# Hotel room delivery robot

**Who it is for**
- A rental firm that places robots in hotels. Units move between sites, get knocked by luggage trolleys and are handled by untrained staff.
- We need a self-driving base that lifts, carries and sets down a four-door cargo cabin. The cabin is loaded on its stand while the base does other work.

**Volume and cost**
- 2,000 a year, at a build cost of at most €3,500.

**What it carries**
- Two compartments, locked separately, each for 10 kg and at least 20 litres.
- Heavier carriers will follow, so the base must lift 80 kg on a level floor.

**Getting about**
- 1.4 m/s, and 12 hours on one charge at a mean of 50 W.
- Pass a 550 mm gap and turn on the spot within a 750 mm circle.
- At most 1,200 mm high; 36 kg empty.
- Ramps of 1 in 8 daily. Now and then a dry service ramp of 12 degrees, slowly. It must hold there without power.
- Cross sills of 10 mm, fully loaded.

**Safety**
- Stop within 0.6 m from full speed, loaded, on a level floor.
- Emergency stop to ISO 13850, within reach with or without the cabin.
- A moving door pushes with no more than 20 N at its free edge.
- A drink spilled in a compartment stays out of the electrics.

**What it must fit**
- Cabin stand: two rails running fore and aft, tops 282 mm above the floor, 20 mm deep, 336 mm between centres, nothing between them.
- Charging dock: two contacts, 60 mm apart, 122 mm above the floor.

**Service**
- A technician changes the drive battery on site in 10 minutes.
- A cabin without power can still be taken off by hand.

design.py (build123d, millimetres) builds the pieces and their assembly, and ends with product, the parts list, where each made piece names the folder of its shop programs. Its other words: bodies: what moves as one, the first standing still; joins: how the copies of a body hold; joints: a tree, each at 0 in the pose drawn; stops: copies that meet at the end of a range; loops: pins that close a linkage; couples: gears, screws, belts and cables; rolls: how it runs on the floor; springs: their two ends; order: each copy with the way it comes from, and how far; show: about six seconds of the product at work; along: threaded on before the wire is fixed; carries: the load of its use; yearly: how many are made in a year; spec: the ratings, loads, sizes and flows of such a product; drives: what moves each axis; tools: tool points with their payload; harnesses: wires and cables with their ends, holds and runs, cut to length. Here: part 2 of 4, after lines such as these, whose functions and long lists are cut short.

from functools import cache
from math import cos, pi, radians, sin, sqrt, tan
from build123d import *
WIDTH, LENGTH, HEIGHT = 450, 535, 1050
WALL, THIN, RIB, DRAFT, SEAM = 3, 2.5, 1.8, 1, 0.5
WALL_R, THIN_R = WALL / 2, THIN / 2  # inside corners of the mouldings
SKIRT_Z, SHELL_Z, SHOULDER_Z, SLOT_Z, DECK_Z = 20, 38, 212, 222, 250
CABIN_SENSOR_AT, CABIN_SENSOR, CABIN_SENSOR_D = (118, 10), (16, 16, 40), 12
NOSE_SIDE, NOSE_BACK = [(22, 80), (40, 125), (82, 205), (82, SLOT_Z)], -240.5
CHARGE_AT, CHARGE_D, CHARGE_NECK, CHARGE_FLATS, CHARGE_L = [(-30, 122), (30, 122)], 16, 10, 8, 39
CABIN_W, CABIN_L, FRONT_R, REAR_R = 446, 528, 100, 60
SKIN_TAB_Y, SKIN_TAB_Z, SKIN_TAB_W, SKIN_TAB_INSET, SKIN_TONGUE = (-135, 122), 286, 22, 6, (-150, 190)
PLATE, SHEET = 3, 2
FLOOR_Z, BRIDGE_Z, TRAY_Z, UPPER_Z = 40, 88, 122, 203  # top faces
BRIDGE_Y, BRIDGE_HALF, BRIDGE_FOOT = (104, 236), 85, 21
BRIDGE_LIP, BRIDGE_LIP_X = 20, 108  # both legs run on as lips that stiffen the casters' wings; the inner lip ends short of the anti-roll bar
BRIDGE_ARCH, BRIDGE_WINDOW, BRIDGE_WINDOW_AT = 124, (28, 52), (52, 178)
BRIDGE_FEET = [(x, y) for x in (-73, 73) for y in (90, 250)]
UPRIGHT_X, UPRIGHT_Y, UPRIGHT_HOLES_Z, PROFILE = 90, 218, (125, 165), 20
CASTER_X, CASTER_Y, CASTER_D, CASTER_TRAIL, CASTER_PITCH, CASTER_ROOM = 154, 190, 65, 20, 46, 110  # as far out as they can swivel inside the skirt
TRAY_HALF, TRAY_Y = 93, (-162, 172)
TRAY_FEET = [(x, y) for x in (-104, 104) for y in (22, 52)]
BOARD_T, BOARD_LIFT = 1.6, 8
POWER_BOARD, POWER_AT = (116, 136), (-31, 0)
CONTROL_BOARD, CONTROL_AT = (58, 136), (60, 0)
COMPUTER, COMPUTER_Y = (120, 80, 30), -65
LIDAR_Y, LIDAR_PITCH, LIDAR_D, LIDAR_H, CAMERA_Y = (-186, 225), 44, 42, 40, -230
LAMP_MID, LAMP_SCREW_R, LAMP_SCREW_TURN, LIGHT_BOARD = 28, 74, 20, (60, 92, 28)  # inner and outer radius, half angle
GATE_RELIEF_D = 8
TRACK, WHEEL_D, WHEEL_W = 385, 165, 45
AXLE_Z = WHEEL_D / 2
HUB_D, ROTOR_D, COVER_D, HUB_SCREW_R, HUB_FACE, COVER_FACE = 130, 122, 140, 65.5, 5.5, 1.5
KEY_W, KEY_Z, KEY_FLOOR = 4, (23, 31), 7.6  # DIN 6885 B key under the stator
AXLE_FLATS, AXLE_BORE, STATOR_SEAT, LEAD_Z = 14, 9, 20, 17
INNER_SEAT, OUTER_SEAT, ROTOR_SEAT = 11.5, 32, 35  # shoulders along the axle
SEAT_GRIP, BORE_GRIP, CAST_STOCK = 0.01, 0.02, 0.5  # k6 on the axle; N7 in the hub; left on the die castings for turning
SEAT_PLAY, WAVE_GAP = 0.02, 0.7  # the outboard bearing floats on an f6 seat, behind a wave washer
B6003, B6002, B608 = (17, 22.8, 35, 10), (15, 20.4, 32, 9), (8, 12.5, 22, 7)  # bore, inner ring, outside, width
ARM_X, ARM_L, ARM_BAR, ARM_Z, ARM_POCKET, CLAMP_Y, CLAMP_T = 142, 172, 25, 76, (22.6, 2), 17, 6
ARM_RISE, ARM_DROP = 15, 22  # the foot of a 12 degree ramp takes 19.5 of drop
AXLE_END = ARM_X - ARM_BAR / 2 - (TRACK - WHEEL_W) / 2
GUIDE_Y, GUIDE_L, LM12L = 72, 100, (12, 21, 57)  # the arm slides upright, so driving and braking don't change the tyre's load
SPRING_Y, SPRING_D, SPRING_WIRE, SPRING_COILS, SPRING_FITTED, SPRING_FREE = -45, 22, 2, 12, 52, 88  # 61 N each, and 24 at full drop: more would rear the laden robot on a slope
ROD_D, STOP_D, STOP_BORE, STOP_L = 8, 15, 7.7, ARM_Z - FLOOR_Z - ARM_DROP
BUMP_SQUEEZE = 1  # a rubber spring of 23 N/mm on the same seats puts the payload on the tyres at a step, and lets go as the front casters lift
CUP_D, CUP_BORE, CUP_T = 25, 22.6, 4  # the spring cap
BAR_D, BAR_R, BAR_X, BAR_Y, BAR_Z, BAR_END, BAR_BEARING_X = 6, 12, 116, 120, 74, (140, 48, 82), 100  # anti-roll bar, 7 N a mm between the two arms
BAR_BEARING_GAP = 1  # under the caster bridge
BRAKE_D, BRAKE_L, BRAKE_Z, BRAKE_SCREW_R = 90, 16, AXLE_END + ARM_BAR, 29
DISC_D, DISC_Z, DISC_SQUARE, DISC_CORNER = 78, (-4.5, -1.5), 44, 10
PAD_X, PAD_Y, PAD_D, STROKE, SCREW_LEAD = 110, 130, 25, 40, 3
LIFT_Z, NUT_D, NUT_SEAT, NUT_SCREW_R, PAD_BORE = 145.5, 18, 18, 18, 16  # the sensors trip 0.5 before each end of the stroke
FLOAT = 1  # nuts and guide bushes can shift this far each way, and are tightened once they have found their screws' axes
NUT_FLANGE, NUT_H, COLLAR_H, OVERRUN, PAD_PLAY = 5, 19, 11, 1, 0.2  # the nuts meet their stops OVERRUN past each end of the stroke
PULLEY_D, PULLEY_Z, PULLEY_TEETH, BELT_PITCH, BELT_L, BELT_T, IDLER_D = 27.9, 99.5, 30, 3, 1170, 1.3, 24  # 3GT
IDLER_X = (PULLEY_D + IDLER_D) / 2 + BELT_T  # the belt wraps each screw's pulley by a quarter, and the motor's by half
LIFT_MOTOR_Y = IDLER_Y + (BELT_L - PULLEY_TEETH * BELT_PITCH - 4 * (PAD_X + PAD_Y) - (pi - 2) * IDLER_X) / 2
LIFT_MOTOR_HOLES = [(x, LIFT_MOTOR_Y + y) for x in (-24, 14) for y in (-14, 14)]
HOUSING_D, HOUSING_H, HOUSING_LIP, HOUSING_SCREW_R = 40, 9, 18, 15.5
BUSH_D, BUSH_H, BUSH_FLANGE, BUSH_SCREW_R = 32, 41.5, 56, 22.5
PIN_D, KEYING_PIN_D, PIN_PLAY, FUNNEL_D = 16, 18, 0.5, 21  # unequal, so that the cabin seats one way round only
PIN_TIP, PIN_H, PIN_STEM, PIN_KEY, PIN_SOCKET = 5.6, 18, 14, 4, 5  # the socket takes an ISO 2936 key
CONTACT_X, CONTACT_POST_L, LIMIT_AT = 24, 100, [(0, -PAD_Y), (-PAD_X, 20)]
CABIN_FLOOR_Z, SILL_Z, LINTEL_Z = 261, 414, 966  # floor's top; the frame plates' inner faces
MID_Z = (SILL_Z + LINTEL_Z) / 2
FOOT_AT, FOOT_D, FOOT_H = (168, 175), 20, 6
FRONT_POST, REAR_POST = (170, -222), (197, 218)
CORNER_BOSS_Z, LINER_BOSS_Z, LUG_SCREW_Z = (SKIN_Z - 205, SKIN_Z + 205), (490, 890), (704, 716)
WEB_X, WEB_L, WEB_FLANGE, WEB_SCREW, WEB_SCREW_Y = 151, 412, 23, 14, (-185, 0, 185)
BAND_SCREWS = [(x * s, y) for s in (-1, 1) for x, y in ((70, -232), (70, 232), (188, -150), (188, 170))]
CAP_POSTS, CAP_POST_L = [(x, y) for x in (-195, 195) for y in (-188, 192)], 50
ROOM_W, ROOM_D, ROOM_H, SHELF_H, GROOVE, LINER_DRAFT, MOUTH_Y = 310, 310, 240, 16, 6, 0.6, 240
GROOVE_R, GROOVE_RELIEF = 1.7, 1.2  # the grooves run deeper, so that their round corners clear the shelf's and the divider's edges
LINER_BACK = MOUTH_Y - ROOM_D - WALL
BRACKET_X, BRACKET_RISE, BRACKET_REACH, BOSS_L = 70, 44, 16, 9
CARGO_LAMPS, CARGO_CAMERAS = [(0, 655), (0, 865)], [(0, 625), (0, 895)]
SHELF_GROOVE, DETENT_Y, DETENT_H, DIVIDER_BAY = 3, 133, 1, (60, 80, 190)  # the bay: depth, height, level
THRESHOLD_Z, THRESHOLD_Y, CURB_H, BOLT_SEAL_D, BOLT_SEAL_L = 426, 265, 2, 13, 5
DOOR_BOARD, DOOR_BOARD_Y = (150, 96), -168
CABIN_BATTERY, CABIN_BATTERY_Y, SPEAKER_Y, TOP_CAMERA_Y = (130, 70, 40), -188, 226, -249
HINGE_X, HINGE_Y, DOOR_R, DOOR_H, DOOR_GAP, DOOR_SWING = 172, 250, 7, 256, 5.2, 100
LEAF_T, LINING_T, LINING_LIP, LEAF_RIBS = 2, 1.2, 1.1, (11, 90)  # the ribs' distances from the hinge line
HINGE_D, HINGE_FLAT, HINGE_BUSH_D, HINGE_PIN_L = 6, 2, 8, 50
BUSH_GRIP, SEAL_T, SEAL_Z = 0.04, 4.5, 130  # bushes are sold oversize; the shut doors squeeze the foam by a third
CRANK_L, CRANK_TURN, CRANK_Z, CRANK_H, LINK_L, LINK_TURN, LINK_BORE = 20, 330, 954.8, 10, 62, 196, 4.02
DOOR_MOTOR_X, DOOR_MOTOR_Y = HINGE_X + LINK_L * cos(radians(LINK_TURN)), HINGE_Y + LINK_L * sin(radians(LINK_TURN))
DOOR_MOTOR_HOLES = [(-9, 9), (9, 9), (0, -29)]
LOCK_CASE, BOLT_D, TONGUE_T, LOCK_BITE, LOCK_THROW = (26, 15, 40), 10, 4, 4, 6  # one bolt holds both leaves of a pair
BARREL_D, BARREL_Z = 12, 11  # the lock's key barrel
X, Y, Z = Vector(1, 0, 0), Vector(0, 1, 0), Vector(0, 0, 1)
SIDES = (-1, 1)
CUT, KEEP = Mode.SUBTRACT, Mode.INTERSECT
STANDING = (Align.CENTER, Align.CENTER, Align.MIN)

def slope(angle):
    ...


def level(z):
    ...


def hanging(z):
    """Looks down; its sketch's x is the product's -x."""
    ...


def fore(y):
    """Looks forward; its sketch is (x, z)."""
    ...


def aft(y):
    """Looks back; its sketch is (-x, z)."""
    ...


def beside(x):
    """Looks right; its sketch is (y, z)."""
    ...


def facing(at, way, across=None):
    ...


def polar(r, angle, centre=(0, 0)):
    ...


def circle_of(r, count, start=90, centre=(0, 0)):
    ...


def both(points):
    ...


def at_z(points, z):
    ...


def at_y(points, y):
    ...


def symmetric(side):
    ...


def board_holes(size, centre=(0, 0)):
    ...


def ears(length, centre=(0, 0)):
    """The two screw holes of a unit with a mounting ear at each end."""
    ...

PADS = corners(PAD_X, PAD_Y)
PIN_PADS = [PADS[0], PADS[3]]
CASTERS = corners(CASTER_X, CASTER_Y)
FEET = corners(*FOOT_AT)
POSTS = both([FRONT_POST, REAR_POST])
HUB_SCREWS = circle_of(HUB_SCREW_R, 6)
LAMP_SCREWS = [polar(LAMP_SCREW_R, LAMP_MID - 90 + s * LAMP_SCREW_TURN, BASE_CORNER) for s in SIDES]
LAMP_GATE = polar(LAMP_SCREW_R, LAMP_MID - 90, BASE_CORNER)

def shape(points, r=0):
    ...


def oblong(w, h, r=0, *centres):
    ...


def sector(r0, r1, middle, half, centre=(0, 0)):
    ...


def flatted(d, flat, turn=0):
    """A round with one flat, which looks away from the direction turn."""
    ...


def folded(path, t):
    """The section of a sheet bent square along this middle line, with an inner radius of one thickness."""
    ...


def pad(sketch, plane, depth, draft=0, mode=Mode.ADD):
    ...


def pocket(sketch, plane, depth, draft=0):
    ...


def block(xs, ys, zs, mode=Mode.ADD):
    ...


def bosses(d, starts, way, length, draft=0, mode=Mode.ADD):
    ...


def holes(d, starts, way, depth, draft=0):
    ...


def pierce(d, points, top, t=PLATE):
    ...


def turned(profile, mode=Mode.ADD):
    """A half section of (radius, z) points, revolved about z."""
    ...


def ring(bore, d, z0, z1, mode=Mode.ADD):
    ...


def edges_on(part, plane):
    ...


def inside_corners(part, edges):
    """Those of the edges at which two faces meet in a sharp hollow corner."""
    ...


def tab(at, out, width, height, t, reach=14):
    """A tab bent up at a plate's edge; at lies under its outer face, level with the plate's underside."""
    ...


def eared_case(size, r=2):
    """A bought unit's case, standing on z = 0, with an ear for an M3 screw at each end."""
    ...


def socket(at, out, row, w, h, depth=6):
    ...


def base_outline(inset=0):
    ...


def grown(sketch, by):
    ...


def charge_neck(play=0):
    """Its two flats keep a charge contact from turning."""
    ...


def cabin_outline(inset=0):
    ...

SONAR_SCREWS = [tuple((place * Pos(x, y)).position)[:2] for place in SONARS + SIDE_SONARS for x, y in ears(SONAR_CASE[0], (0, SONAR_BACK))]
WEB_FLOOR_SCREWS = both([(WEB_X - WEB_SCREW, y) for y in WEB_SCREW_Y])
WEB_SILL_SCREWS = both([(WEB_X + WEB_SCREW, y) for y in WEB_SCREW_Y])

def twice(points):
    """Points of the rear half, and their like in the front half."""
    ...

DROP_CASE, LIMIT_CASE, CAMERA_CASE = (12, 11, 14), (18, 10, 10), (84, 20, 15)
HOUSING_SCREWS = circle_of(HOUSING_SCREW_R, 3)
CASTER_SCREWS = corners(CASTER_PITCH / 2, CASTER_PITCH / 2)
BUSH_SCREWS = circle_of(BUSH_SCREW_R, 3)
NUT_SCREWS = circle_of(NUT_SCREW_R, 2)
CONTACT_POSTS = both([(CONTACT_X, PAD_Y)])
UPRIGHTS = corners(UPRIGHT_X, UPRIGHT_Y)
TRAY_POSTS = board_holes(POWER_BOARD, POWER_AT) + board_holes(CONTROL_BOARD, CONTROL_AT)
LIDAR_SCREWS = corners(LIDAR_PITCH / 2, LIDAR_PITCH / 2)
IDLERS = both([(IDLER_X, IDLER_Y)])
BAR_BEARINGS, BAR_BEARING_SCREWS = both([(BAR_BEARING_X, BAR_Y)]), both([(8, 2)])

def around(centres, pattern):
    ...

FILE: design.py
def make_caster_bridge():
    near, far, low, high = BRIDGE_Y[0] + PLATE / 2, BRIDGE_Y[1] - PLATE / 2, FLOOR_Z + PLATE / 2, BRIDGE_Z - PLATE / 2
    hat = [(BRIDGE_Y[0] - BRIDGE_FOOT, low), (near, low), (near, high), (far, high), (far, low), (BRIDGE_Y[1] + BRIDGE_FOOT, low)]
    tip, arches = CASTER_X + 32, [(k * (BRIDGE_HALF + BRIDGE_ARCH / 2), FLOOR_Z) for k in (-1, 0, 1)]
    with BuildPart() as p:
        pad(folded(hat, PLATE), beside(-tip), 2 * tip)
        pad(shape(symmetric([(BRIDGE_LIP_X, 0), (BRIDGE_LIP_X, 114), (119, 114), (tip, 158), (tip, LENGTH)]), 4), level(0), HEIGHT, mode=KEEP)
        pocket(oblong(BRIDGE_ARCH, 2 * (BRIDGE_Z - BRIDGE_LIP - FLOOR_Z), 6, *arches), aft(0), LENGTH)  # cable way through both legs, and room for the casters to swivel
        pocket(oblong(*BRIDGE_WINDOW, 8, *both([BRIDGE_WINDOW_AT])), level(BRIDGE_Z), -PLATE)  # to save weight
        pierce(5.5, BRIDGE_FEET, FLOOR_Z + PLATE)
        pierce(17, PADS[2:], BRIDGE_Z)
        pocket(oblong(140, 26, 8, (0, PAD_Y)), level(BRIDGE_Z), -PLATE)
        pierce(5.5, UPRIGHTS[2:] + IDLERS + around(CASTERS[2:], CASTER_SCREWS), BRIDGE_Z)
        pierce(3, around(PADS[2:], HOUSING_SCREWS), BRIDGE_Z)
        pierce(19, [(0, LIFT_MOTOR_Y)], BRIDGE_Z)
        pocket(oblong(4.5, 12.5, 2.2, *LIFT_MOTOR_HOLES), level(BRIDGE_Z), -PLATE)  # slots to tension the belt
    return p.part


def post_section():
    """Square tube with a thick web, which has a screw port along it and takes the screws across it."""
    with BuildSketch() as voids:
        RectangleRounded(PROFILE - 3, PROFILE - 3, 0.6)
        Circle(4, mode=CUT)
        Rectangle(7, PROFILE, mode=CUT)
    with BuildSketch() as s:
        RectangleRounded(PROFILE, PROFILE, 1.5)
        add(voids.sketch, mode=CUT)
        Circle(2.1, mode=CUT)
    return s.sketch


POST_THREAD = 12
UPRIGHT_L, POST_L = UPPER_Z - PLATE - BRIDGE_Z, LINTEL_Z - SILL_Z


def post_features(length):
    pad(post_section(), level(0), length)
    holes(5, [(0, 0, 0)], Z, POST_THREAD)
    holes(5, [(0, 0, length)], -Z, POST_THREAD)


def make_upright():
    with BuildPart() as p:
        post_features(UPRIGHT_L)
        holes(2.8, [(0, PROFILE / 2, z - BRIDGE_Z) for z in UPRIGHT_HOLES_Z], -Y, PROFILE)
    return p.part


def make_battery_tray():
    leg, low, high = TRAY_HALF - SHEET / 2, FLOOR_Z + SHEET / 2, TRAY_Z - SHEET / 2
    with BuildPart() as p:
        pad(folded([(-leg - 19, low), (-leg, low), (-leg, high), (leg, high), (leg, low), (leg + 19, low)], SHEET), fore(60), 120)
        pad(oblong(2 * TRAY_HALF - 12, TRAY_Y[1] - TRAY_Y[0], 8, (0, sum(TRAY_Y) / 2)), level(TRAY_Z), -SHEET)
        pocket(oblong(96, 32, 8, (0, -87), (0, 87)), level(TRAY_Z), -SHEET)  # cable ways
        pierce(4.2, TRAY_POSTS + ears(LIMIT_CASE[0], LIMIT_AT[0]), TRAY_Z, SHEET)
        pierce(4.5, TRAY_FEET, FLOOR_Z + SHEET, SHEET)
    return p.part


UPPER_LIMIT = Pos(*LIMIT_AT[1], UPPER_Z - PLATE) * Rot(0, 180, 90)
UPPER_LIMIT_SCREWS = [(LIMIT_AT[1][0], LIMIT_AT[1][1] + x) for x, _ in ears(LIMIT_CASE[0])]
UPPER_UNIT_SCREWS = ears(COMPUTER[0], (0, COMPUTER_Y)) + ears(CAMERA_CASE[0], (0, CAMERA_Y)) + ears(CABIN_SENSOR[0], CABIN_SENSOR_AT) + around([(0, y) for y in LIDAR_Y], LIDAR_SCREWS)


def make_upper_plate():
    top = level(UPPER_Z)
    with BuildPart() as p:
        pad(base_outline(14), top, -PLATE)
        pocket(oblong(140, 330, 15, *both([(WIDTH / 2 - 16, 0)])), top, -PLATE)
        pocket(oblong(204, 40, 6, (0, NOSE_BACK - 17.5)), top, -PLATE)
        pocket(shape(symmetric([(88, -12), (88, 92), (40, 92), (40, 146)]), 8), top, -PLATE)  # cable way and contact posts
        pocket(oblong(100, 56, 12, (0, COMPUTER_Y)) + oblong(120, 36, 12, (0, -PAD_Y)), top, -PLATE)
        pierce(PAD_D + 4 * FLOAT, PADS, UPPER_Z)
        pierce(5.5, UPRIGHTS, UPPER_Z)
        pierce(GATE_RELIEF_D, twice(both([LAMP_GATE])), UPPER_Z)  # the diffusers' gate vestiges stand in these
        pierce(3, around(PADS, BUSH_SCREWS) + twice(both(LAMP_SCREWS)) + UPPER_UNIT_SCREWS + UPPER_LIMIT_SCREWS, UPPER_Z)
    return p.part


CHARGE_NECK_L = THIN + WAVE_GAP


def make_charge_contact():
    """Its neck stands proud of the panel, so that the terminal is clamped on metal alone; a wave washer draws its shoulder onto the panel."""
    r = CHARGE_D / 2
    with BuildPart() as p:
        turned([(0, CHARGE_NECK_L), (r, CHARGE_NECK_L), (r, CHARGE_L - 1.5), (r - 1.5, CHARGE_L), (0, CHARGE_L)])
        pad(charge_neck(), level(0), CHARGE_NECK_L)
        holes(4.2, [(0, 0, 0)], Z, POST_THREAD + 3)
        holes(5, [(0, 0, 0)], Z, POST_THREAD)
    return p.part


# ---- Circuit boards
def board_features(size):
    pad(oblong(*size, 3), level(0), BOARD_T)
    pierce(3.2, board_holes(size), BOARD_T)


def make_power_board():
    with BuildPart() as p:
        board_features(POWER_BOARD)
    return p.part


def make_control_board():
    with BuildPart() as p:
        board_features(CONTROL_BOARD)
    return p.part


def make_door_board():
    with BuildPart() as p:
        board_features(DOOR_BOARD)
    return p.part


def make_light_board():
    with BuildPart() as p:
        pad(sector(*LIGHT_BOARD[:2], 90, LIGHT_BOARD[2]), level(0), BOARD_T)
        pierce(3.2, [polar(LAMP_SCREW_R, 90 + s * LAMP_SCREW_TURN) for s in SIDES], BOARD_T)
    return p.part


# ---- Hub motor: z runs outward from the tyre's inner side
def make_axle():
    inner, seat, outer, end = (B6003[0] + SEAT_GRIP) / 2, STATOR_SEAT / 2 + 0.02, (B6002[0] - SEAT_PLAY) / 2, OUTER_SEAT + B6002[3]
    shoulder = OUTER_SEAT - WAVE_GAP
    with BuildPart() as p:
        turned([(0, AXLE_END), (inner - 0.5, AXLE_END), (inner, AXLE_END + 0.5), (inner, INNER_SEAT), (seat, INNER_SEAT), (seat, shoulder - 0.5),
                (seat - 0.5, shoulder), (outer, shoulder), (outer, end - 0.5), (outer - 0.5, end), (0, end)])
        holes(AXLE_BORE, [(0, 0, AXLE_END)], Z, LEAD_Z + 6 - AXLE_END)
        holes(AXLE_BORE - 0.5, [(0, 0, LEAD_Z)], Y, 12)  # the leads' way in
        with BuildSketch(fore(-KEY_FLOOR)):
            SlotCenterPoint((0, KEY_Z[1]), (0, KEY_Z[0]), KEY_W)
        extrude(amount=KEY_W, mode=CUT)
        for s in SIDES:
            block((-10, 10), (s * AXLE_FLATS / 2, s * 10), (AXLE_END, AXLE_END + ARM_BAR), CUT)
    return p.part


def make_key():
    with BuildPart() as p:
        block((-KEY_W / 2, KEY_W / 2), (-KEY_FLOOR, -KEY_FLOOR - KEY_W), KEY_Z)
    return p.part


def make_wave_washer(bore, d):
    """Bought: drawn 0.2 higher than its gap."""
    r, t = d / 2, 0.25
    rise = WAVE_GAP + 0.2 - t
    with BuildSketch() as bow:
        with BuildLine():
            for z in (0, t):
                ThreePointArc((-r - 0.2, rise + z), (0, z), (r + 0.2, rise + z))
            for s in SIDES:
                Line((s * (r + 0.2), rise), (s * (r + 0.2), rise + t))
        make_face()
    with BuildPart() as p:
        pad(bow.sketch, fore(2 * r), 4 * r)
        ring(bore, d, -1, 2, KEEP)
    return p.part


def hub_outside(play=0, stock=0):
    """Drum and the six ribs that take the cover's screws and key the tyre."""
    bosses(HUB_D + 2 * play, [(0, 0, HUB_FACE - stock)], Z, WHEEL_W - HUB_FACE + stock, DRAFT)
    bosses(8 + 2 * play, at_z(HUB_SCREWS, HUB_FACE - stock), Z, 16 + play + stock, 1.5)


def hub_body(stock=0):
    """With stock: as cast."""
    r, bore, floor, mouth = ROTOR_D / 2, (B6002[2] - BORE_GRIP) / 2, WHEEL_W - WALL, HUB_FACE - stock
    rotor_seat = [(r - stock, mouth)] if stock else [(r + 0.5, mouth), (r, mouth + 0.5), (r, ROTOR_SEAT)]
    lead_in = [(bore - stock, OUTER_SEAT)] if stock else [(bore + 0.5, OUTER_SEAT), (bore, OUTER_SEAT + 0.5)]
    with BuildPart() as p:
        hub_outside(stock=stock)
        turned([(0, mouth), *rotor_seat, (r - 1.3, ROTOR_SEAT), (r - 1.45, floor - 1.5), (r - 3, floor), (bore + 5.5, floor), (bore + 4, floor - 1.5), (bore + 3.6, OUTER_SEAT),
                *lead_in, (bore - 1.8 * stock, floor - 1 - stock), (bore - 2.5, floor - 1 - stock), (bore - 2.55, floor), (0, floor)], CUT)
    return p.part


def make_hub():
    with BuildPart() as p:
        add(hub_body())
        holes(2.5, at_z(HUB_SCREWS, HUB_FACE), Z, 12.2)
        holes(3, at_z(HUB_SCREWS, HUB_FACE), Z, 10)
    return p.part


def cover_body(stock=0):
    """Its square boss turns the brake's disc. With stock: as cast."""
    r, bore, spigot, s, end = COVER_D / 2, (B6003[2] - BORE_GRIP) / 2, ROTOR_D / 2 - 0.02, stock, DISC_Z[0] - 0.5
    floor = INNER_SEAT - B6003[3] + s
    with BuildPart() as p:
        turned([(0, COVER_FACE), (r - 0.2, COVER_FACE), (r, HUB_FACE + s), (spigot + 1.4 * s, HUB_FACE + s), (spigot + s, HUB_FACE + 2.5), (spigot - 0.5 + s, HUB_FACE + 3),
                (spigot - 3, HUB_FACE + 3), (spigot - 3.3, HUB_FACE - 1), (bore + 4.4, HUB_FACE - 1), (bore + 4, INNER_SEAT), (0, INNER_SEAT)])
        pad(oblong(DISC_SQUARE, DISC_SQUARE, DISC_CORNER), hanging(COVER_FACE), COVER_FACE - end, DRAFT)
        turned([(0, INNER_SEAT), (bore + 0.5 - s, INNER_SEAT), (bore - s, INNER_SEAT - 0.5), (bore - 1.8 * s, floor), (14, floor), (14.2, -0.5), (0, -0.5)], CUT)
        pocket(oblong(DISC_SQUARE - 7, DISC_SQUARE - 7, DISC_CORNER - 3.5), level(end), -0.5 - end, 3)
    return p.part


def make_hub_cover():
    with BuildPart() as p:
        add(cover_body())
        pierce(3.4, HUB_SCREWS, HUB_FACE, 5)
    return p.part


BRAKE_SCREWS = both([(BRAKE_SCREW_R, 0, BRAKE_Z)])


def make_brake():
    """Bought: springs clamp the disc between armature and end plate unless the coil is fed."""
    with BuildPart() as p:
        ring(B6003[0] + 0.2, BRAKE_D, BRAKE_Z, BRAKE_Z + BRAKE_L)
        chamfer(p.edges().filter_by(GeomType.CIRCLE), 0.6)
        holes(DISC_SQUARE + 14, [(0, 0, DISC_Z[0] - 1.5)], Z, BRAKE_L)
        holes(DISC_D + 2, [(0, 0, DISC_Z[0] - 0.15)], Z, DISC_Z[1] - DISC_Z[0] + 0.3)
        holes(5, BRAKE_SCREWS, Z, 7)
    return p.part


def make_brake_disc():
    with BuildPart() as p:
        bosses(DISC_D, [(0, 0, DISC_Z[0])], Z, DISC_Z[1] - DISC_Z[0])
        pocket(oblong(DISC_SQUARE + 0.1, DISC_SQUARE + 0.1, DISC_CORNER), level(DISC_Z[0]), DISC_Z[1] - DISC_Z[0])
    return p.part


def make_tyre():
    r = WHEEL_D / 2
    with BuildPart() as hub:
        hub_outside(0.05)
    with BuildPart() as p:
        Cylinder(r, WHEEL_W, align=STANDING)
        fillet(p.edges().filter_by(GeomType.CIRCLE), 7)
        add(hub.part, mode=CUT)
        holes(COVER_D + 1, [(0, 0, 0)], Z, HUB_FACE + 0.3)
        for z, start in ((0, 0), (WHEEL_W, 7.5)):
            with Locations((0, 0, z)), PolarLocations(r + 3, 24, start):
                Box(10, 3, 34, mode=CUT)  # tread
    return p.part


def make_stator():
    """Bought: 27 wound slots on a carrier, with the Hall and encoder board."""
    with BuildPart() as p:
        turned([(STATOR_SEAT / 2, 23), (15, 23), (15, 26), (33, 26), (33, 12), (35, 12), (37, 8), (47, 8), (49, 12), (53, 12), (53, 34), (49, 34), (47, 38), (37, 38),
                (35, 34), (33, 34), (33, 29), (15, 29), (15, 31), (STATOR_SEAT / 2, 31)])
        with Locations((0, 0, 23)), PolarLocations(53, 27):
            Box(6, 2.5, 22, mode=CUT)
        block((-KEY_W / 2 - 0.02, KEY_W / 2 + 0.02), (0, -KEY_FLOOR - KEY_W - 0.2), KEY_Z, CUT)
        pad(sector(22, 34, -90, 50), level(12.5), BOARD_T)
    return p.part


def make_rotor():
    """Bought: steel ring with 30 magnets."""
    with BuildPart() as p:
        ring(107, ROTOR_D - 0.06, ROTOR_SEAT - 24, ROTOR_SEAT)
        with Locations((0, 0, ROTOR_SEAT - 12)), PolarLocations(53.5, 30):
            Box(6, 1.2, 24, mode=CUT)
    return p.part


def make_sleeve(bore, d, length):
    with BuildPart() as p:
        ring(bore, d, 0, length)
    return p.part


def ball_row(size, play=0, mode=Mode.ADD):
    _, d, _, width = size
    ring(d - 1, d + 3 + 2 * play, 0.3 * width - play, 0.7 * width + play, mode)


def make_inner_ring(size, floating=False):
    with BuildPart() as p:
        ring(size[0], size[1], 0, size[3])
        if floating:
            ball_row(size)
    return p.part


def make_outer_ring(size, floating=False):
    with BuildPart() as p:
        ring(size[1] + 0.5, size[2], 0, size[3])
        if floating:
            ball_row(size, 0.1, CUT)
    return p.part


def make_flanged_bush(bore, d, length, flange):
    with BuildPart() as p:
        ring(bore + 0.06, d, 1 - length, 0)
        ring(bore + 0.06, flange, 0, 1)
    return p.part


# ---- Suspension and casters
ARM_TOP = ARM_Z + ARM_BAR
SPRING_Z = ARM_TOP - ARM_POCKET[1]
ROD_TOP = SPRING_Z + SPRING_FITTED
ROD_L, BUMP_L, CUP_L = ROD_TOP - FLOOR_Z, SPRING_FITTED + BUMP_SQUEEZE, ROD_TOP - ARM_TOP - ARM_RISE


def make_cross_arm():
    half = ARM_BAR / 2
    with BuildPart() as p:
        block((-half, half), (-ARM_L / 2, ARM_L / 2), (ARM_Z, ARM_TOP))
        block((-half, half), (-B6003[0] / 2 - 0.05, B6003[0] / 2 + 0.05), (ARM_Z, AXLE_Z + AXLE_FLATS / 2), CUT)
        for d, y in ((LM12L[1], GUIDE_Y), (6, CLAMP_Y)):
            pierce(d, [(0, -y), (0, y)], ARM_TOP, ARM_BAR)
        holes(LM12L[1] + 1, [(0, s * GUIDE_Y, ARM_TOP) for s in SIDES], -Z, 1, 45)
        holes(5.5, [(half, s * BRAKE_SCREW_R, AXLE_Z) for s in SIDES], -X, ARM_BAR)
        holes(HINGE_BUSH_D, [(half, *BAR_END[1:])], -X, ARM_BAR)
        pierce(ARM_POCKET[0], [(0, SPRING_Y)], ARM_TOP, ARM_POCKET[1])
        pierce(ROD_D + 2, [(0, SPRING_Y)], ARM_TOP, ARM_BAR)
    return p.part


BAR_LEVER = Vector(0, BAR_Y - BAR_END[1], BAR_Z - BAR_END[2])
BAR_AT = facing((0, BAR_Y, BAR_Z), X.cross(BAR_LEVER), X)


def make_anti_roll_bar():
    """It turns freely while both wheels rise or drop together, and twists when the robot heels."""
    end = -BAR_LEVER.length
    with BuildPart() as p:
        with BuildLine() as path:
            FilletPolyline(*symmetric([(BAR_END[0], end), (BAR_X, end), (BAR_X, 0)]), radius=BAR_R)
        with BuildSketch(Plane(path.line @ 0, z_dir=path.line % 0)):
            Circle(BAR_D / 2)
        sweep(path=path.line)
    return p.part


BAR_BEARING_Y = (-7, 15)


def bar_slot():
    return oblong(20, BAR_D + 0.2, 3, (-4.5, BAR_Z - FLOOR_Z))


def make_bar_bearing():
    """A ribbed pillar on the floor plate; the bar shifts along its slot as the levers swing."""
    (front, back), high = BAR_BEARING_Y, BRIDGE_Z - PLATE - FLOOR_Z - BAR_BEARING_GAP
    with BuildPart() as p:
        pad(oblong(26, back - front + 2, 2, (0, (front + back) / 2)), level(0), PLATE, DRAFT)
        pad(oblong(4, back - front, 0, (0, (front + back) / 2)) + oblong(12, PLATE, 0, (0, back - PLATE / 2)), level(0), high, 0.6)
        pocket(bar_slot(), beside(-WALL), 2 * WALL)
        pierce(3.4, BAR_BEARING_SCREWS, PLATE)
    return p.part


def make_axle_clamp():
    with BuildPart() as p:
        pad(oblong(ARM_BAR - 2, 2 * CLAMP_Y + 18, 3), level(0), CLAMP_T)
        pierce(6.6, [(0, -CLAMP_Y), (0, CLAMP_Y)], CLAMP_T, CLAMP_T)
    return p.part


def make_guide_shaft():
    with BuildPart() as p:
        Cylinder(LM12L[0] / 2 - 0.015, GUIDE_L, align=STANDING)
        chamfer(p.edges().sort_by(Axis.Z)[-1], 1)
        holes(6, [(0, 0, 0)], Z, 20)
    return p.part


def make_tie_rod(length=ROD_L):
    with BuildPart() as p:
        Cylinder(ROD_D / 2, length, align=STANDING)
        chamfer(p.edges().filter_by(GeomType.CIRCLE), 0.3)
        for d, depth in ((4.2, POST_THREAD + 3), (5, POST_THREAD)):
            holes(d, [(0, 0, 0)], Z, depth)
            holes(d, [(0, 0, length)], -Z, depth)
    return p.part


def make_spring_cap():
    """A cup that guides the spring; its rim ends the arm's rise."""
    r, bore = CUP_D / 2, CUP_BORE / 2
    with BuildPart() as p:
        turned([(2.75, 0), (bore, 0), (bore, -CUP_L), (r, -CUP_L), (r, CUP_T - 0.5), (r - 0.5, CUP_T), (2.75, CUP_T)])
    return p.part


CASTER_TOP, CASTER_RACE = BRIDGE_Z - PLATE, 76


def make_caster_plate():
    with BuildPart() as p:
        pad(oblong(60, 60, 6), level(CASTER_TOP), -THIN)
        turned([(0, CASTER_RACE - 3), (5, CASTER_RACE - 3), (5, CASTER_RACE), (21, CASTER_RACE), (21, CASTER_TOP), (0, CASTER_TOP)])
        pierce(5.5, CASTER_SCREWS, CASTER_TOP)
    return p.part


def make_caster_fork():
    axle = (CASTER_TRAIL, CASTER_D / 2)
    with BuildPart() as p:
        pad(shape([(-20, CASTER_RACE), (axle[0] - 6, axle[1] - 8), (axle[0] + 9, axle[1] - 8), (22, CASTER_RACE)], 3), beside(-15), 30)
        block((-12.5, 12.5), (-40, 40), (0, CASTER_RACE - 3), CUT)
        bosses(42, [(0, 0, CASTER_RACE)], -Z, 3)
        pierce(10.1, [(0, 0)], CASTER_RACE)
        bosses(8, [(-16.5, *axle)], X, 33)
    return p.part


def make_caster_wheel():
    with BuildPart() as p:
        Cylinder(CASTER_D / 2, 22)
        fillet(p.edges().filter_by(GeomType.CIRCLE), 5)
        for s in SIDES:
            ring(16, 48, s * 7, s * 11, CUT)
        Cylinder(8, 24.6)
        Cylinder(4.05, 25, mode=CUT)
    return p.part


# ---- Lift
PAD_L = CABIN_FLOOR_Z - PLATE - LIFT_Z
PULLEY_SCREW_Z, SHAFT_FLAT = PULLEY_Z + 15.2, 4.5
LATCH_Z, LATCH_THROW, LATCH_BEVEL, LATCH_CASE, KNOB_Y = 6.5, 5, 3, (20, 40, 15), 12
LATCH_AT = Pos(PAD_X - 36, PAD_Y, CABIN_FLOOR_Z) * Rot(0, 0, -90)
LATCHES = {"rear latch": LATCH_AT, "front latch": Rot(0, 0, 180) * LATCH_AT}
SCREW_TOP, COLLAR_Z = LIFT_Z - PLATE + NUT_H + STROKE + OVERRUN, LIFT_Z - PLATE - NUT_FLANGE - OVERRUN - COLLAR_H


def make_bearing_housing():
    r, bore = HOUSING_D / 2, (B608[2] - SEAT_GRIP) / 2
    with BuildPart() as p:
        turned([(bore + 0.5, 0), (r, 0), (r, HOUSING_H), (HOUSING_LIP / 2, HOUSING_H), (HOUSING_LIP / 2, B608[3]), (bore, B608[3]), (bore, 0.5)])
        pierce(3.4, HOUSING_SCREWS, HOUSING_H, HOUSING_H)
    return p.part

def make_lift_pad():
    r, bore = (PAD_D - PAD_PLAY) / 2, NUT_D / 2
    with BuildPart() as p:
        turned([(bore + 0.5, 0), (r, 0), (r, PAD_L - 1), (r - 1, PAD_L), (4, PAD_L), (4, PAD_L - 19.5), (PAD_BORE / 2, PAD_L - 21), (PAD_BORE / 2, NUT_SEAT), (bore, NUT_SEAT), (bore, 0.5)])
    return p.part


def guide_bush_outside():
    r, rim = BUSH_D / 2, BUSH_FLANGE / 2
    with BuildPart() as p:
        turned([(0, 0), (rim, 0), (rim - 0.1, PLATE), (r + 0.8, PLATE), (r - 0.3, PLATE + 1), (r - 0.9, BUSH_H), (0, BUSH_H)])
        pierce(3 + 2 * FLOAT, BUSH_SCREWS, PLATE)
    return p.part


def make_guide_bush():
    bore = PAD_D / 2
    with BuildPart() as p:
        add(guide_bush_outside())
        turned([(0, 0), (bore + 0.5, 0), (bore, 0.5), (bore, BUSH_H), (0, BUSH_H)], CUT)
    return p.part


def make_wiper():
    return make_sleeve(PAD_D - PAD_PLAY, BUSH_D + 4, DECK_Z - WALL - UPPER_Z - BUSH_H)


def dome_centre(d):
    return PIN_H - sqrt(d ** 2 - PIN_TIP ** 2) / 2


def make_locating_pin(d=PIN_D):
    """Ball-nosed, as it stands free on the bare base."""
    r = d / 2
    with BuildPart() as p:
        with BuildSketch(Plane.XZ):
            with BuildLine():
                Polyline((PIN_TIP / 2, PIN_H), (0, PIN_H), (0, -PIN_STEM), (3, -PIN_STEM), (4, 1 - PIN_STEM), (4, -3), (3.1, -3), (3.1, 0), (r, 0), (r, LATCH_Z - 2.5),
                         (4.5, LATCH_Z - 2.5), (4.5, LATCH_Z + 2.5), (r, LATCH_Z + 2.5), (r, dome_centre(d)))
                RadiusArc((r, dome_centre(d)), (PIN_TIP / 2, PIN_H), -r)
            make_face()
        revolve(axis=Axis.Z)
        with BuildSketch(level(PIN_H)):
            RegularPolygon((PIN_KEY + 0.06) / 2, 6, major_radius=False)
        extrude(amount=-PIN_SOCKET, mode=CUT)
        pierce(PIN_KEY, [(0, 0)], PIN_H, PIN_SOCKET + 1.5)
    return p.part


def make_keying_pin():
    return make_locating_pin(KEYING_PIN_D)


def make_lift_frame():
    with BuildSketch() as s:
        Rectangle(2 * PAD_X + 24, 2 * PAD_Y + 24)
        Rectangle(2 * PAD_X - 24, 2 * PAD_Y - 24, mode=CUT)
        with Locations(*PADS):
            Circle(NUT_SCREW_R + 6)
    with BuildPart() as p:
        pad(s.sketch, level(LIFT_Z), -PLATE)
        for d, points in ((NUT_D + 2 * FLOAT, PADS), (3 + 2 * FLOAT, around(PADS, NUT_SCREWS)), (5.5, CONTACT_POSTS)):
            pierce(d, points, LIFT_Z)
    return p.part


def pulley_flat():
    block((SHAFT_FLAT, 6), (-6, 6), (PULLEY_SCREW_Z - 3, PULLEY_SCREW_Z + 3), CUT)


def make_lead_screw():
    foot, shoulder, thread = BRIDGE_Z + 0.1, BRIDGE_Z + B608[3], PULLEY_Z + 19
    with BuildPart() as p:
        turned([(2.5, foot), (4, foot), (4, shoulder), (5, shoulder), (5, thread), (6, thread), (6, SCREW_TOP - 1), (5, SCREW_TOP),
                (2.5, SCREW_TOP), (2.5, SCREW_TOP - 12), (0, SCREW_TOP - 12), (0, foot + 12), (2.5, foot + 12)])
        pulley_flat()
    return p.part


def make_lead_nut():
    with BuildPart() as p:
        ring(12.1, 2 * NUT_SCREW_R + 8, -NUT_FLANGE, 0)
        ring(12.1, NUT_D - 0.06, 0, NUT_H)
        pierce(3, NUT_SCREWS, 0, NUT_FLANGE)
    return p.part


def make_stop_collar():
    """Bought: slit, with its own clamp screw."""
    with BuildPart() as p:
        ring(12, 28, 0, COLLAR_H)
        block((0, 15), (-0.7, 0.7), (0, COLLAR_H), CUT)
        holes(7.4, [(9.8, 4, COLLAR_H / 2)], Y, 12)
        bosses(4, [(9.8, -2, COLLAR_H / 2)], Y, 4)
        bosses(7, [(9.8, 4, COLLAR_H / 2)], Y, 4)
    return p.part


def make_pulley():
    r = PULLEY_D / 2
    with BuildPart() as p:
        turned([(5, 0), (16, 0), (16, 1), (r, 1), (r, 11), (16, 11), (16, 12), (10, 12), (10, 18.5), (5, 18.5)])
        holes(1.9, at_z(circle_of(r - 0.2, PULLEY_TEETH), 1), Z, 10)
        holes(4, [(0, 0, PULLEY_SCREW_Z - PULLEY_Z)], X, 11)
    return p.part


def belt_outline(out):
    """Round the pulleys, this far out from their tips."""
    r = PULLEY_D / 2 + out
    with BuildSketch() as s:
        RectangleRounded(2 * (PAD_X + r), 2 * (PAD_Y + r), r)
        SlotCenterPoint((0, PAD_Y), (0, LIFT_MOTOR_Y), 2 * r)
        fillet([s.vertices().sort_by_distance((x, PAD_Y + r))[0] for x in (-r, r)], IDLER_X - r)
    return s.sketch


def make_belt():
    with BuildPart() as p:
        pad(belt_outline(BELT_T) - belt_outline(0), level(PULLEY_Z + 1.5), 9)
    return p.part


def make_idler_stud():
    with BuildPart() as p:
        turned([(0, BRIDGE_Z), (7, BRIDGE_Z), (7, PULLEY_Z - 0.2), (4, PULLEY_Z - 0.2), (4, PULLEY_Z + 12.2), (6, PULLEY_Z + 12.2), (6, PULLEY_Z + 14), (0, PULLEY_Z + 14)])
        holes(5, [(0, 0, BRIDGE_Z)], Z, 10.5)
    return p.part


def make_lift_motor():
    top = BRIDGE_Z - PLATE
    with BuildPart() as p:
        pad(oblong(50, 40, 5, (-5, LIFT_MOTOR_Y)), level(top), -34)
        bosses(31, [(-30, LIFT_MOTOR_Y - 4, top - 17)], -X, 54)
        pierce(10.1, [(0, LIFT_MOTOR_Y)], top, 20)
        pierce(4, LIFT_MOTOR_HOLES, top, 9)
    return p.part


def make_lift_shaft():
    with BuildPart() as p:
        bosses(10, [(0, 0, BRIDGE_Z - PLATE - 20)], Z, 53)
        pulley_flat()
    return p.part


def make_contact_block():
    """Bought: nine spring pins, drawn pressed in. The seat pin, at the far end from ground, makes last and breaks first; until it makes, supply and stop pins are dead."""
    tips = CABIN_FLOOR_Z - LIFT_Z - CONTACT_POST_L
    with BuildPart() as p:
        pad(oblong(62, 20, 3), level(0), PLATE)
        pad(oblong(36, 16, 2), level(-6), tips + 3)
        bosses(2.2, [(3.5 * k, 0, tips) for k in range(-4, 5)], -Z, 3)
        pierce(5.5, both([(CONTACT_X, 0)]), PLATE)
    return p.part


def make_latch():
    with BuildPart() as p:
        eared_case(LATCH_CASE)
        socket((0, LATCH_CASE[1] / 2, LATCH_Z - PLATE), Y, X, 8.2, 4.2, 20 + LATCH_THROW)
        pocket(oblong(4.4, 4.4 + LATCH_THROW, 2, (0, KNOB_Y - LATCH_THROW / 2)), level(LATCH_Z - PLATE), LATCH_CASE[2])
    return p.part


def make_latch_bolt():
    with BuildPart() as p:
        pad(oblong(8, 4, 0, (0, LATCH_Z - PLATE)), aft(0), 31)
        chamfer(p.edges().group_by(Axis.Y)[-1].sort_by(Axis.Z)[0], LATCH_BEVEL)  # lead-in for the pin's nose
        bosses(4, [(0, KNOB_Y, LATCH_Z - PLATE)], Z, LATCH_CASE[2])  # hand release
        bosses(10, [(0, KNOB_Y, LATCH_CASE[2] + 1)], Z, 8)
    return p.part


# ---- Frame of the cabin
CONTACT_PAD, SPEAKER = (30, 76, 12), (70, 30, 30)
CONTACT_PAD_AT = Pos(0, PAD_Y, CABIN_FLOOR_Z) * Rot(0, 0, 90)
FLOOR_UNIT_SCREWS = [*SONAR_SCREWS, *ears(CABIN_BATTERY[0], (0, CABIN_BATTERY_Y)),
                     *[(at.position.X, at.position.Y + x) for at, case in (*[(at, LATCH_CASE) for at in LATCHES.values()], (CONTACT_PAD_AT, CONTACT_PAD)) for x, _ in ears(case[0])]]
BRACKET_Y = LINER_BACK - BOSS_L
BRACKET_SCREWS = both([(BRACKET_X, BRACKET_Y - BRACKET_REACH)])
DOOR_BOARD_POSTS = board_holes(DOOR_BOARD, (0, DOOR_BOARD_Y))
SKIN_TAB_X = CABIN_W / 2 - SKIN_TAB_INSET - THIN
PIN_HOLES = dict(zip((PIN_D + PIN_PLAY, KEYING_PIN_D + PIN_PLAY), PIN_PADS))


def make_cabin_floor():
    under = CABIN_FLOOR_Z - PLATE
    with BuildPart() as p:
        pad(cabin_outline(17), level(under), PLATE)
        for x, y in both([(SKIN_TAB_X, y) for y in SKIN_TAB_Y]):
            tab((x, y, under), X * (x / abs(x)), 20, SKIN_TAB_Z + 7 - under, PLATE)
            holes(3, [(x, y, SKIN_TAB_Z)], X * -x, PLATE)
        for w, h, y in ((224, 190, -2), (224, 48, 192), (104, 46, CABIN_BATTERY_Y)):
            pocket(oblong(w, h, 15, (0, y)), level(under), PLATE)
        pocket(oblong(66, 24, 4, (0, PAD_Y)), level(under), PLATE)
        for d, at in PIN_HOLES.items():
            pierce(d, [at], CABIN_FLOOR_Z)
        holes(FUNNEL_D, at_z(PIN_PADS, under), Z, PLATE, 45)  # funnels: the pins' noses are caught 7 aside
        for d, points in ((4.5, WEB_FLOOR_SCREWS), (3, BAND_SCREWS + FLOOR_UNIT_SCREWS + FEET)):
            pierce(d, points, CABIN_FLOOR_Z)
    return p.part


def make_parking_foot():
    r = FOOT_D / 2
    with BuildPart() as p:
        turned([(1.7, 0), (r, 0), (r, 1 - FOOT_H), (r - 1, -FOOT_H), (3.5, -FOOT_H), (3.5, -PLATE), (1.7, -PLATE)])
    return p.part


def make_plinth_web():
    low, high = CABIN_FLOOR_Z + SHEET / 2, SILL_Z - PLATE - SHEET / 2
    with BuildPart() as p:
        pad(folded([(WEB_X - WEB_FLANGE, low), (WEB_X, low), (WEB_X, high), (WEB_X + WEB_FLANGE, high)], SHEET), fore(WEB_L / 2), WEB_L)
        pocket(oblong(100, 76, 25, *[(y, (low + high) / 2) for y in (-126, 0, 126)]), beside(WEB_X - 5), 10)
        pierce(5.4, WEB_FLOOR_SCREWS[1::2], low + SHEET / 2, SHEET)
        pierce(5.4, WEB_SILL_SCREWS[1::2], high + SHEET / 2, SHEET)
    return p.part


def make_frame_plate():
    """Sill and, turned over, top of the frame."""
    side = [(140, -226), (152, -234), (183, -234), (208, -196), (208, -140), (178, -125), (178, 150), (208, 165), (208, 230), (190, 252), (178, 258), (140, 260)]
    with BuildPart() as p:
        pad(shape(symmetric(side), 5), level(0), -PLATE)
        pocket(oblong(280, 240, 20, (0, 48)), level(0), -PLATE)
        pocket(oblong(52, 104, 8, *both([(116, -155)])), level(0), -PLATE)  # cable ways
        pocket(oblong(108, 76, 15, (0, DOOR_BOARD_Y + 4)), level(0), -PLATE)
        pierce(BOLT_D + 0.5, [(0, HINGE_Y)], 0)
        pierce(HINGE_BUSH_D, both([(HINGE_X, HINGE_Y)]), 0)
        pierce(7, both([(DOOR_MOTOR_X, DOOR_MOTOR_Y)]), 0)
        pierce(5.5, POSTS, 0)
        pierce(4.5, WEB_SILL_SCREWS + CAP_POSTS, 0)
        pierce(4.2, DOOR_BOARD_POSTS, 0)
        pierce(3.4, both(around([(DOOR_MOTOR_X, DOOR_MOTOR_Y)], DOOR_MOTOR_HOLES)), 0)
        pierce(3, BRACKET_SCREWS + ears(SPEAKER[0], (0, SPEAKER_Y)) + ears(LOCK_CASE[0], (0, HINGE_Y)), 0)
    return p.part


def make_post():
    with BuildPart() as p:
        post_features(POST_L)
        for d, levels in ((4, CORNER_BOSS_Z + LINER_BOSS_Z), (2.8, LUG_SCREW_Z)):
            holes(d, [(0, PROFILE / 2, z - SILL_Z) for z in levels], -Y, PROFILE)
    return p.part


def make_right_rail():
    """Ties two posts at half height, and backs the side skin against a push."""
    under, (front, rear) = MID_Z - PLATE / 2, (FRONT_POST[0], REAR_POST[0])
    a, b = FRONT_POST[1] + PROFILE / 2 + 8, REAR_POST[1] - PROFILE / 2 - 8
    with BuildPart() as p:
        pad(shape([(front - 8, a), (front + 8, a), (front + 8, a + 6), (207.5, -170), (207.5, 185), (rear + 8, b - 6), (rear + 8, b), (rear - 8, b), (rear - 8, b - 6),
                   (182, 170), (182, -150), (front - 8, -185)]), level(under), PLATE)
        for x, y, end in ((front, a - 8, -1), (rear, b + 8, 1)):
            tab((x, y, under), Y * end, 16, LUG_SCREW_Z[1] + 6 - under, PLATE, 9)
            holes(4, [(x, y, z) for z in LUG_SCREW_Z], Y * -end, PLATE)
    return p.part


def make_left_rail():
    with BuildPart() as p:
        mirror(make_right_rail(), Plane.YZ)
    return p.part


def make_liner_bracket():
    y = BRACKET_Y - SHEET / 2
    with BuildPart() as p:
        pad(folded([(y - BRACKET_REACH - 6, SHEET / 2), (y, SHEET / 2), (y, BRACKET_RISE + 8)], SHEET), beside(-BRACKET_X - 12), 2 * BRACKET_X + 24)
        pierce(3.4, BRACKET_SCREWS, SHEET)
        holes(4, both([(BRACKET_X, BRACKET_Y, BRACKET_RISE)]), -Y, SHEET)
    return p.part


# ---- Cargo space and doors
LINER_H = 2 * ROOM_H + SHELF_H
FLARE = ROOM_D * slope(LINER_DRAFT)
CARGO_LAMP, CARGO_EYE = (90, 16, 8), (28, 28, 12)
CARGO_SCREWS = [*[p for at in CARGO_LAMPS for p in ears(CARGO_LAMP[0], at)], *[p for at in CARGO_CAMERAS for p in ears(CARGO_EYE[0], at)]]
BRACKET_BOSSES = both([(BRACKET_X, SILL_Z + BRACKET_RISE), (BRACKET_X, LINTEL_Z - BRACKET_RISE)])
MOUTH = (2 * HINGE_X + 18, LINER_H + 26)
SHELF_W, SHELF_L, DIVIDER_H = ROOM_W + 2 * GROOVE - 1, ROOM_D - 4, ROOM_H + GROOVE + SHELF_GROOVE - 1.5


@cache
def liner_body(w=0):
    """The cargo space, with grooves for shelf and divider, grown by w."""
    x, z, deep = ROOM_W / 2, LINER_H / 2, GROOVE + GROOVE_RELIEF
    side = [(x, -z), (x, -SHELF_H / 2), (x + deep, -SHELF_H / 2), (x + deep, SHELF_H / 2 + 0.5), (x, SHELF_H / 2 + 0.5), (x, z), (2, z), (2, z + deep)]
    with BuildPart() as p:
        pad(grown(shape([(u, MID_Z + v) for u, v in symmetric(side)]), FLARE + w), fore(MOUTH_Y), ROOM_D + w)
        draft(p.faces().filter_by(Axis.Y, reverse=True), fore(MOUTH_Y), LINER_DRAFT)
        lengthwise = p.edges().filter_by_position(Axis.Y, 0, MOUTH_Y - WALL)
        hollow, outermost = inside_corners(p.part, lengthwise), lengthwise.sort_by_distance((0, 0, MID_Z))[-4:]
        for edges, r in ((outermost, 6 + w), (hollow, WALL_R), (lengthwise - hollow - outermost, GROOVE_R + w)):
            fillet([p.edges().sort_by_distance(e.center())[0] for e in edges], r)
        fillet(edges_on(p, fore(MOUTH_Y - ROOM_D - w)), WALL_R + w)
    return p.part


def liner_moulding():
    ear_bosses, ear_l = both([(REAR_POST[0], MOUTH_Y, z) for z in LINER_BOSS_Z]), MOUTH_Y - REAR_POST[1] - PROFILE / 2
    under, x, tread = MID_Z - LINER_H / 2 - THIN, HINGE_X - DOOR_R, THRESHOLD_Z + THIN
    threshold = shape(symmetric([(x, THRESHOLD_Z), (x, tread + CURB_H), (x - THIN, tread + CURB_H), (x - THIN, tread)]))
    with BuildPart() as p:
        add(liner_body(WALL))
        pad(oblong(*MOUTH, 12, (0, MID_Z)) + oblong(30, 20, 5, (0, MID_Z + MOUTH[1] / 2 - 6)), fore(MOUTH_Y), THIN)  # the flange rises round the divider's groove
        fillet(inside_corners(p.part, edges_on(p, fore(MOUTH_Y - THIN))), WALL_R)
        pad(oblong(2 * REAR_POST[0] + 14, 18, 5, *[(0, z) for z in LINER_BOSS_Z]), fore(MOUTH_Y), THIN)
        bosses(8, ear_bosses, -Y, ear_l, DRAFT)
        holes(2.8, ear_bosses, -Y, ear_l)
        block((-x, x), (MOUTH_Y - THIN, MOUTH_Y), (THRESHOLD_Z, under))
        pad(threshold, aft(MOUTH_Y), THRESHOLD_Y - MOUTH_Y, LINER_DRAFT)  # leads spills over the door drives and out through the doorway
        fillet(p.edges().sort_by_distance((0, MOUTH_Y, tread))[0], THIN_R)
        pad(oblong(40, under - SILL_Z, 0, (0, (under + SILL_Z) / 2)), fore(MOUTH_Y), THIN)  # foot on the sill
        for d, pilot, points in ((7, 2.8, BRACKET_BOSSES), (6, 2.3, CARGO_SCREWS)):
            bosses(d, at_y(points, BRACKET_Y), Y, BOSS_L, -DRAFT)
            holes(pilot, at_y(points, BRACKET_Y), Y, BOSS_L)
        bosses(5, [(0, BRACKET_Y, MID_Z)], Y, BOSS_L, -2)  # foot of the sprue
        add(liner_body(), mode=CUT)
        pocket(oblong(CARGO_LAMP[0] - 9, 11, 5, *CARGO_LAMPS), fore(LINER_BACK), -WALL)
        holes(15, at_y(CARGO_CAMERAS, LINER_BACK), Y, WALL)
    return p.part


def make_liner():
    with BuildPart() as p:
        add(liner_moulding())
        holes(BOLT_SEAL_D, [(0, HINGE_Y, THRESHOLD_Z)], Z, THIN)
    return p.part


def detent(z, play=0):
    """A ramped ridge across the shelf's groove, or with play the divider's notch for it."""
    return shape([(DETENT_Y + u, z + v) for u, v in symmetric([(3 * DETENT_H + play, 0), (DETENT_H + play / 2, DETENT_H + play / 2)])])


def shelf_outline(inset=0):
    """It widens toward the mouth as the liner does."""
    x, y = SHELF_W / 2 - inset, SHELF_L / 2 - inset
    return shape(symmetric([(x, -y), (x + 2 * y * slope(LINER_DRAFT), y)]), 5 - inset)


def make_shelf():
    with BuildPart() as p:
        pad(shelf_outline(), level(0), SHELF_H, DRAFT)
        pocket(shelf_outline(THIN), level(0), SHELF_H - THIN, DRAFT)
        fillet(edges_on(p, level(SHELF_H - THIN)), THIN_R)
        fillet(edges_on(p, level(SHELF_H)), THIN_R + THIN)
        pad(oblong(CABIN_W, RIB, 0, *[(0, 60 * k) for k in range(-2, 3)]) & shelf_outline(1.5), hanging(SHELF_H - THIN), 12, 0.6)
        pad(oblong(RIB, SHELF_L - 3, 0, *both([(55, 0)])), hanging(SHELF_H - THIN), 11, 0.6)
        pad(oblong(WALL + 2 * THIN, SHELF_L - 3), hanging(SHELF_H - THIN), SHELF_GROOVE, DRAFT)
        pocket(oblong(WALL + 0.6, ROOM_D), hanging(SHELF_H), SHELF_GROOVE, DRAFT)  # the divider slides out toward the doors
        pad(detent(SHELF_H - SHELF_GROOVE), beside(-WALL), 2 * WALL)
    return p.part


def make_divider():
    with BuildPart() as p:
        pad(oblong(SHELF_L - 4, DIVIDER_H, 6, (0, DIVIDER_H / 2)), level(0), WALL)
        pocket(detent(0, 0.6), level(0), WALL)
        pocket(oblong(2 * DIVIDER_BAY[0], DIVIDER_BAY[1], 30, (2 - SHELF_L / 2, DIVIDER_BAY[2])), level(0), WALL)  # camera and lamp reach both halves
        pierce(26, [(SHELF_L / 2 - 30, DIVIDER_H / 2)], WALL)  # finger hole
    return p.part


def make_door_seal():
    """A dust strip round three sides of one pair of leaves; the shelf slides out between the two strips."""
    (x, y), foot = (MOUTH[0] / 2, MOUTH[1] / 2 - CURB_H - SEAL_Z), SHELF_H / 2 + 5 - SEAL_Z
    u, v = ROOM_W / 2 + FLARE + 0.5, LINER_H / 2 + FLARE - SEAL_Z
    with BuildPart() as p:
        pad(shape(symmetric([(u, v), (u, foot), (x, foot), (x, y)]), 5), level(0), SEAL_T)
    return p.part


KNUCKLE_L, KNUCKLE_MOUTH = 26, 5
LOCK_NOTCH, LOCK_NOTCH_Z = ((-HINGE_X, BOLT_D / 2 + 1 - HINGE_X), (-TONGUE_T / 2 - 0.3, TONGUE_T / 2 + 0.8)), DOOR_H / 2 - LOCK_BITE - 1
BOLT_REACH = LINTEL_Z + PLATE - (MID_Z + DOOR_GAP / 2 + DOOR_H) + LOCK_BITE


@cache
def leaf_body(w=0):
    """The right-hand leaf about its hinge line, w inside its face."""
    reach = HINGE_X - 1
    with BuildPart() as p:
        pad(oblong(reach + 20 - 2 * w, DOOR_H - 2 * w, 0, (reach / 2 - 10, 0)), aft(-DOOR_R), 2 * DOOR_R - min(w, LEAF_T), 0.6)
        if w:
            fillet(edges_on(p, aft(DOOR_R - LEAF_T)), THIN_R)
        block((0, 30), (-10, 10), (-DOOR_H, DOOR_H), CUT)
    return p.part


def lining_outline(play=0):
    """Seen from behind the cabin, with the hinge line at the origin."""
    near, far = LEAF_RIBS[0] - 2, HINGE_X - 1 - LINING_LIP
    return oblong(far - near - 2 * play, DOOR_H - 2 * (LINING_LIP + play), 1, ((near + far) / 2, 0))


def make_door_lining():
    """Cemented to the leaf's rim and ribs, it closes the tray to a box that doesn't twist."""
    with BuildPart() as p:
        pad(lining_outline(0.15), level(0), LINING_T)
    return p.part


def make_door_leaf():
    with BuildPart() as p:
        add(leaf_body())
        add(leaf_body(THIN), mode=CUT)
        pad(sector(DOOR_R - THIN, DOOR_R, 50, 50), level(KNUCKLE_L - DOOR_H / 2), DOOR_H - 2 * KNUCKLE_L)
        pad(oblong(1.6, DOOR_H - 2 * KNUCKLE_L - THIN, 0, (-1, 0)), fore(DOOR_R - 2), 2 * DOOR_R - 2, 0.6)  # meets the seal
        fillet(inside_corners(p.part, p.edges().filter_by(lambda e: e.bounding_box().size.Z > DOOR_H / 2)), 0.8)
        pad(oblong(1.4, DOOR_H - WALL, 0, *[(-x, 0) for x in LEAF_RIBS]), fore(DOOR_R - 1), 2 * DOOR_R - 1.5, 0.6)
        pocket(lining_outline(), aft(-DOOR_R), LINING_T)
        for s in SIDES:
            end, inner = s * DOOR_H / 2, s * (DOOR_H / 2 - KNUCKLE_L - THIN)
            with BuildPart(mode=Mode.PRIVATE) as knuckle:
                bosses(2 * DOOR_R, [(0, 0, end)], Z * -s, KNUCKLE_L + THIN)
                pad(shape([(0, 0), (-DOOR_R, 0), (-DOOR_R - 0.2, DOOR_R - 1), (0, DOOR_R - 1)]), level(end), inner - end)
                pad(oblong(30, KNUCKLE_L + THIN, 0, (0, (end + inner) / 2)), fore(DOOR_R), 2 * DOOR_R, 0.6, KEEP)
                pad(oblong(30, DOOR_H), aft(-DOOR_R), 2 * DOOR_R, 0.6, KEEP)
            add(knuckle.part)
            holes(HINGE_BUSH_D, [(0, 0, end)], Z * -s, KNUCKLE_MOUTH)
            pocket(flatted(HINGE_D - 0.05, HINGE_FLAT - 0.02, CRANK_TURN), level(end), -s * KNUCKLE_L)
            block(*LOCK_NOTCH, (s * LOCK_NOTCH_Z, end), CUT)
    return p.part


def make_door_lock():
    """Bought: without power, the staff's key draws the bolt."""
    with BuildPart() as p:
        eared_case(LOCK_CASE)
        face = CABIN_L / 2 + 1.5 - HINGE_Y
        bosses(BARREL_D, [(0, 0, BARREL_Z)], Y, face)
        chamfer(p.edges().sort_by(Axis.Y)[-1], 0.8)
        socket((0, face, BARREL_Z), Y, X, 1.5, 6, 8)
        holes(BOLT_D + 0.1, [(0, 0, 0)], Z, LOCK_CASE[2] / 2 + LOCK_THROW)
    return p.part


def make_lock_bolt():
    """Its tongue's bevel draws a leaf that stands a little ajar onto the seal."""
    half, root = TONGUE_T / 2, LOCK_BITE + 1 - BOLT_REACH
    with BuildPart() as p:
        bosses(BOLT_D, [(0, 0, -BOLT_REACH)], Z, BOLT_REACH + LOCK_CASE[2] / 2)
        pad(shape(symmetric([(half - 1, -BOLT_REACH), (half, 1.5 - BOLT_REACH), (half, root), (BOLT_D, root), (BOLT_D, LOCK_CASE[2])])), beside(-BOLT_D), 2 * BOLT_D, mode=KEEP)
    return p.part


def make_bolt_seal():
    """Its body is sold oversize; its thin lip stays on the bolt's round through the whole throw."""
    flange, seat, bore, lip = BOLT_SEAL_D / 2 + 1.5, BOLT_SEAL_D / 2 + 0.3, BOLT_D / 2 + 0.3, BOLT_D / 2 - 0.2
    with BuildPart() as p:
        turned([(bore, 1), (flange, 1), (flange, 0), (seat, 0), (seat, -THIN), (lip + 0.7, -BOLT_SEAL_L), (lip, -BOLT_SEAL_L), (lip, 0.7 - BOLT_SEAL_L), (bore, -THIN)])
    return p.part


HINGE_JOURNAL = 7


def make_hinge_pin():
    with BuildPart() as p:
        Cylinder(HINGE_D / 2, HINGE_PIN_L, align=STANDING)
        chamfer(p.edges().filter_by(GeomType.CIRCLE), 0.5)
        block((-HINGE_FLAT, -HINGE_D), (-HINGE_D, HINGE_D), (0, HINGE_PIN_L - HINGE_JOURNAL), CUT)
    return p.part


CRANK_T, CRANK_SCREW_Z = 4, 6


@cache
def crank_casting():
    with BuildPart() as p:
        with BuildSketch():
            SlotCenterPoint((CRANK_L / 2, 0), (CRANK_L, 0), 9)
        extrude(amount=CRANK_T, taper=2)
        bosses(13, [(0, 0, 0)], Z, CRANK_H, 1.5)
        pocket(flatted(HINGE_D + 0.3, HINGE_FLAT + 0.15), level(0), CRANK_H, 0.6)
    return p.part


def make_crank():
    with BuildPart() as p:
        add(crank_casting())
        pierce(3, [(CRANK_L, 0)], CRANK_T, CRANK_T)
        holes(3, [(0, 0, CRANK_SCREW_Z)], -X, 8)
    return p.part


def link_moulding():
    with BuildPart() as p:
        with BuildSketch():
            SlotCenterPoint((LINK_L / 2, 0), (LINK_L, 0), 9)
        extrude(amount=WALL, taper=DRAFT)
    return p.part


def make_link():
    with BuildPart() as p:
        add(link_moulding())
        pierce(LINK_BORE, [(0, 0), (LINK_L, 0)], WALL)  # reamed: play here shows twelvefold at the leaf's edge
    return p.part


def make_right_lug():
    x, y, under = REAR_POST[0], REAR_POST[1] + PROFILE / 2, MID_Z - PLATE / 2
    with BuildPart() as p:
        tab((x, y, under), -Y, 16, LUG_SCREW_Z[1] + 6 - under, PLATE, 9)
        pad(shape([(x - 8, y + 8), (x + 8, y + 8), (x + 8, y + 12), (x - 2, y + 20), (HINGE_X, HINGE_Y), (HINGE_X, HINGE_Y - 6), (x - 12, HINGE_Y - 9)]), level(under), PLATE)
        bosses(13, [(HINGE_X, HINGE_Y, under)], Z, PLATE)
        pierce(HINGE_D - 0.02, [(HINGE_X, HINGE_Y)], under + PLATE)
        holes(4, [(x, y, z) for z in LUG_SCREW_Z], Y, PLATE)
    return p.part
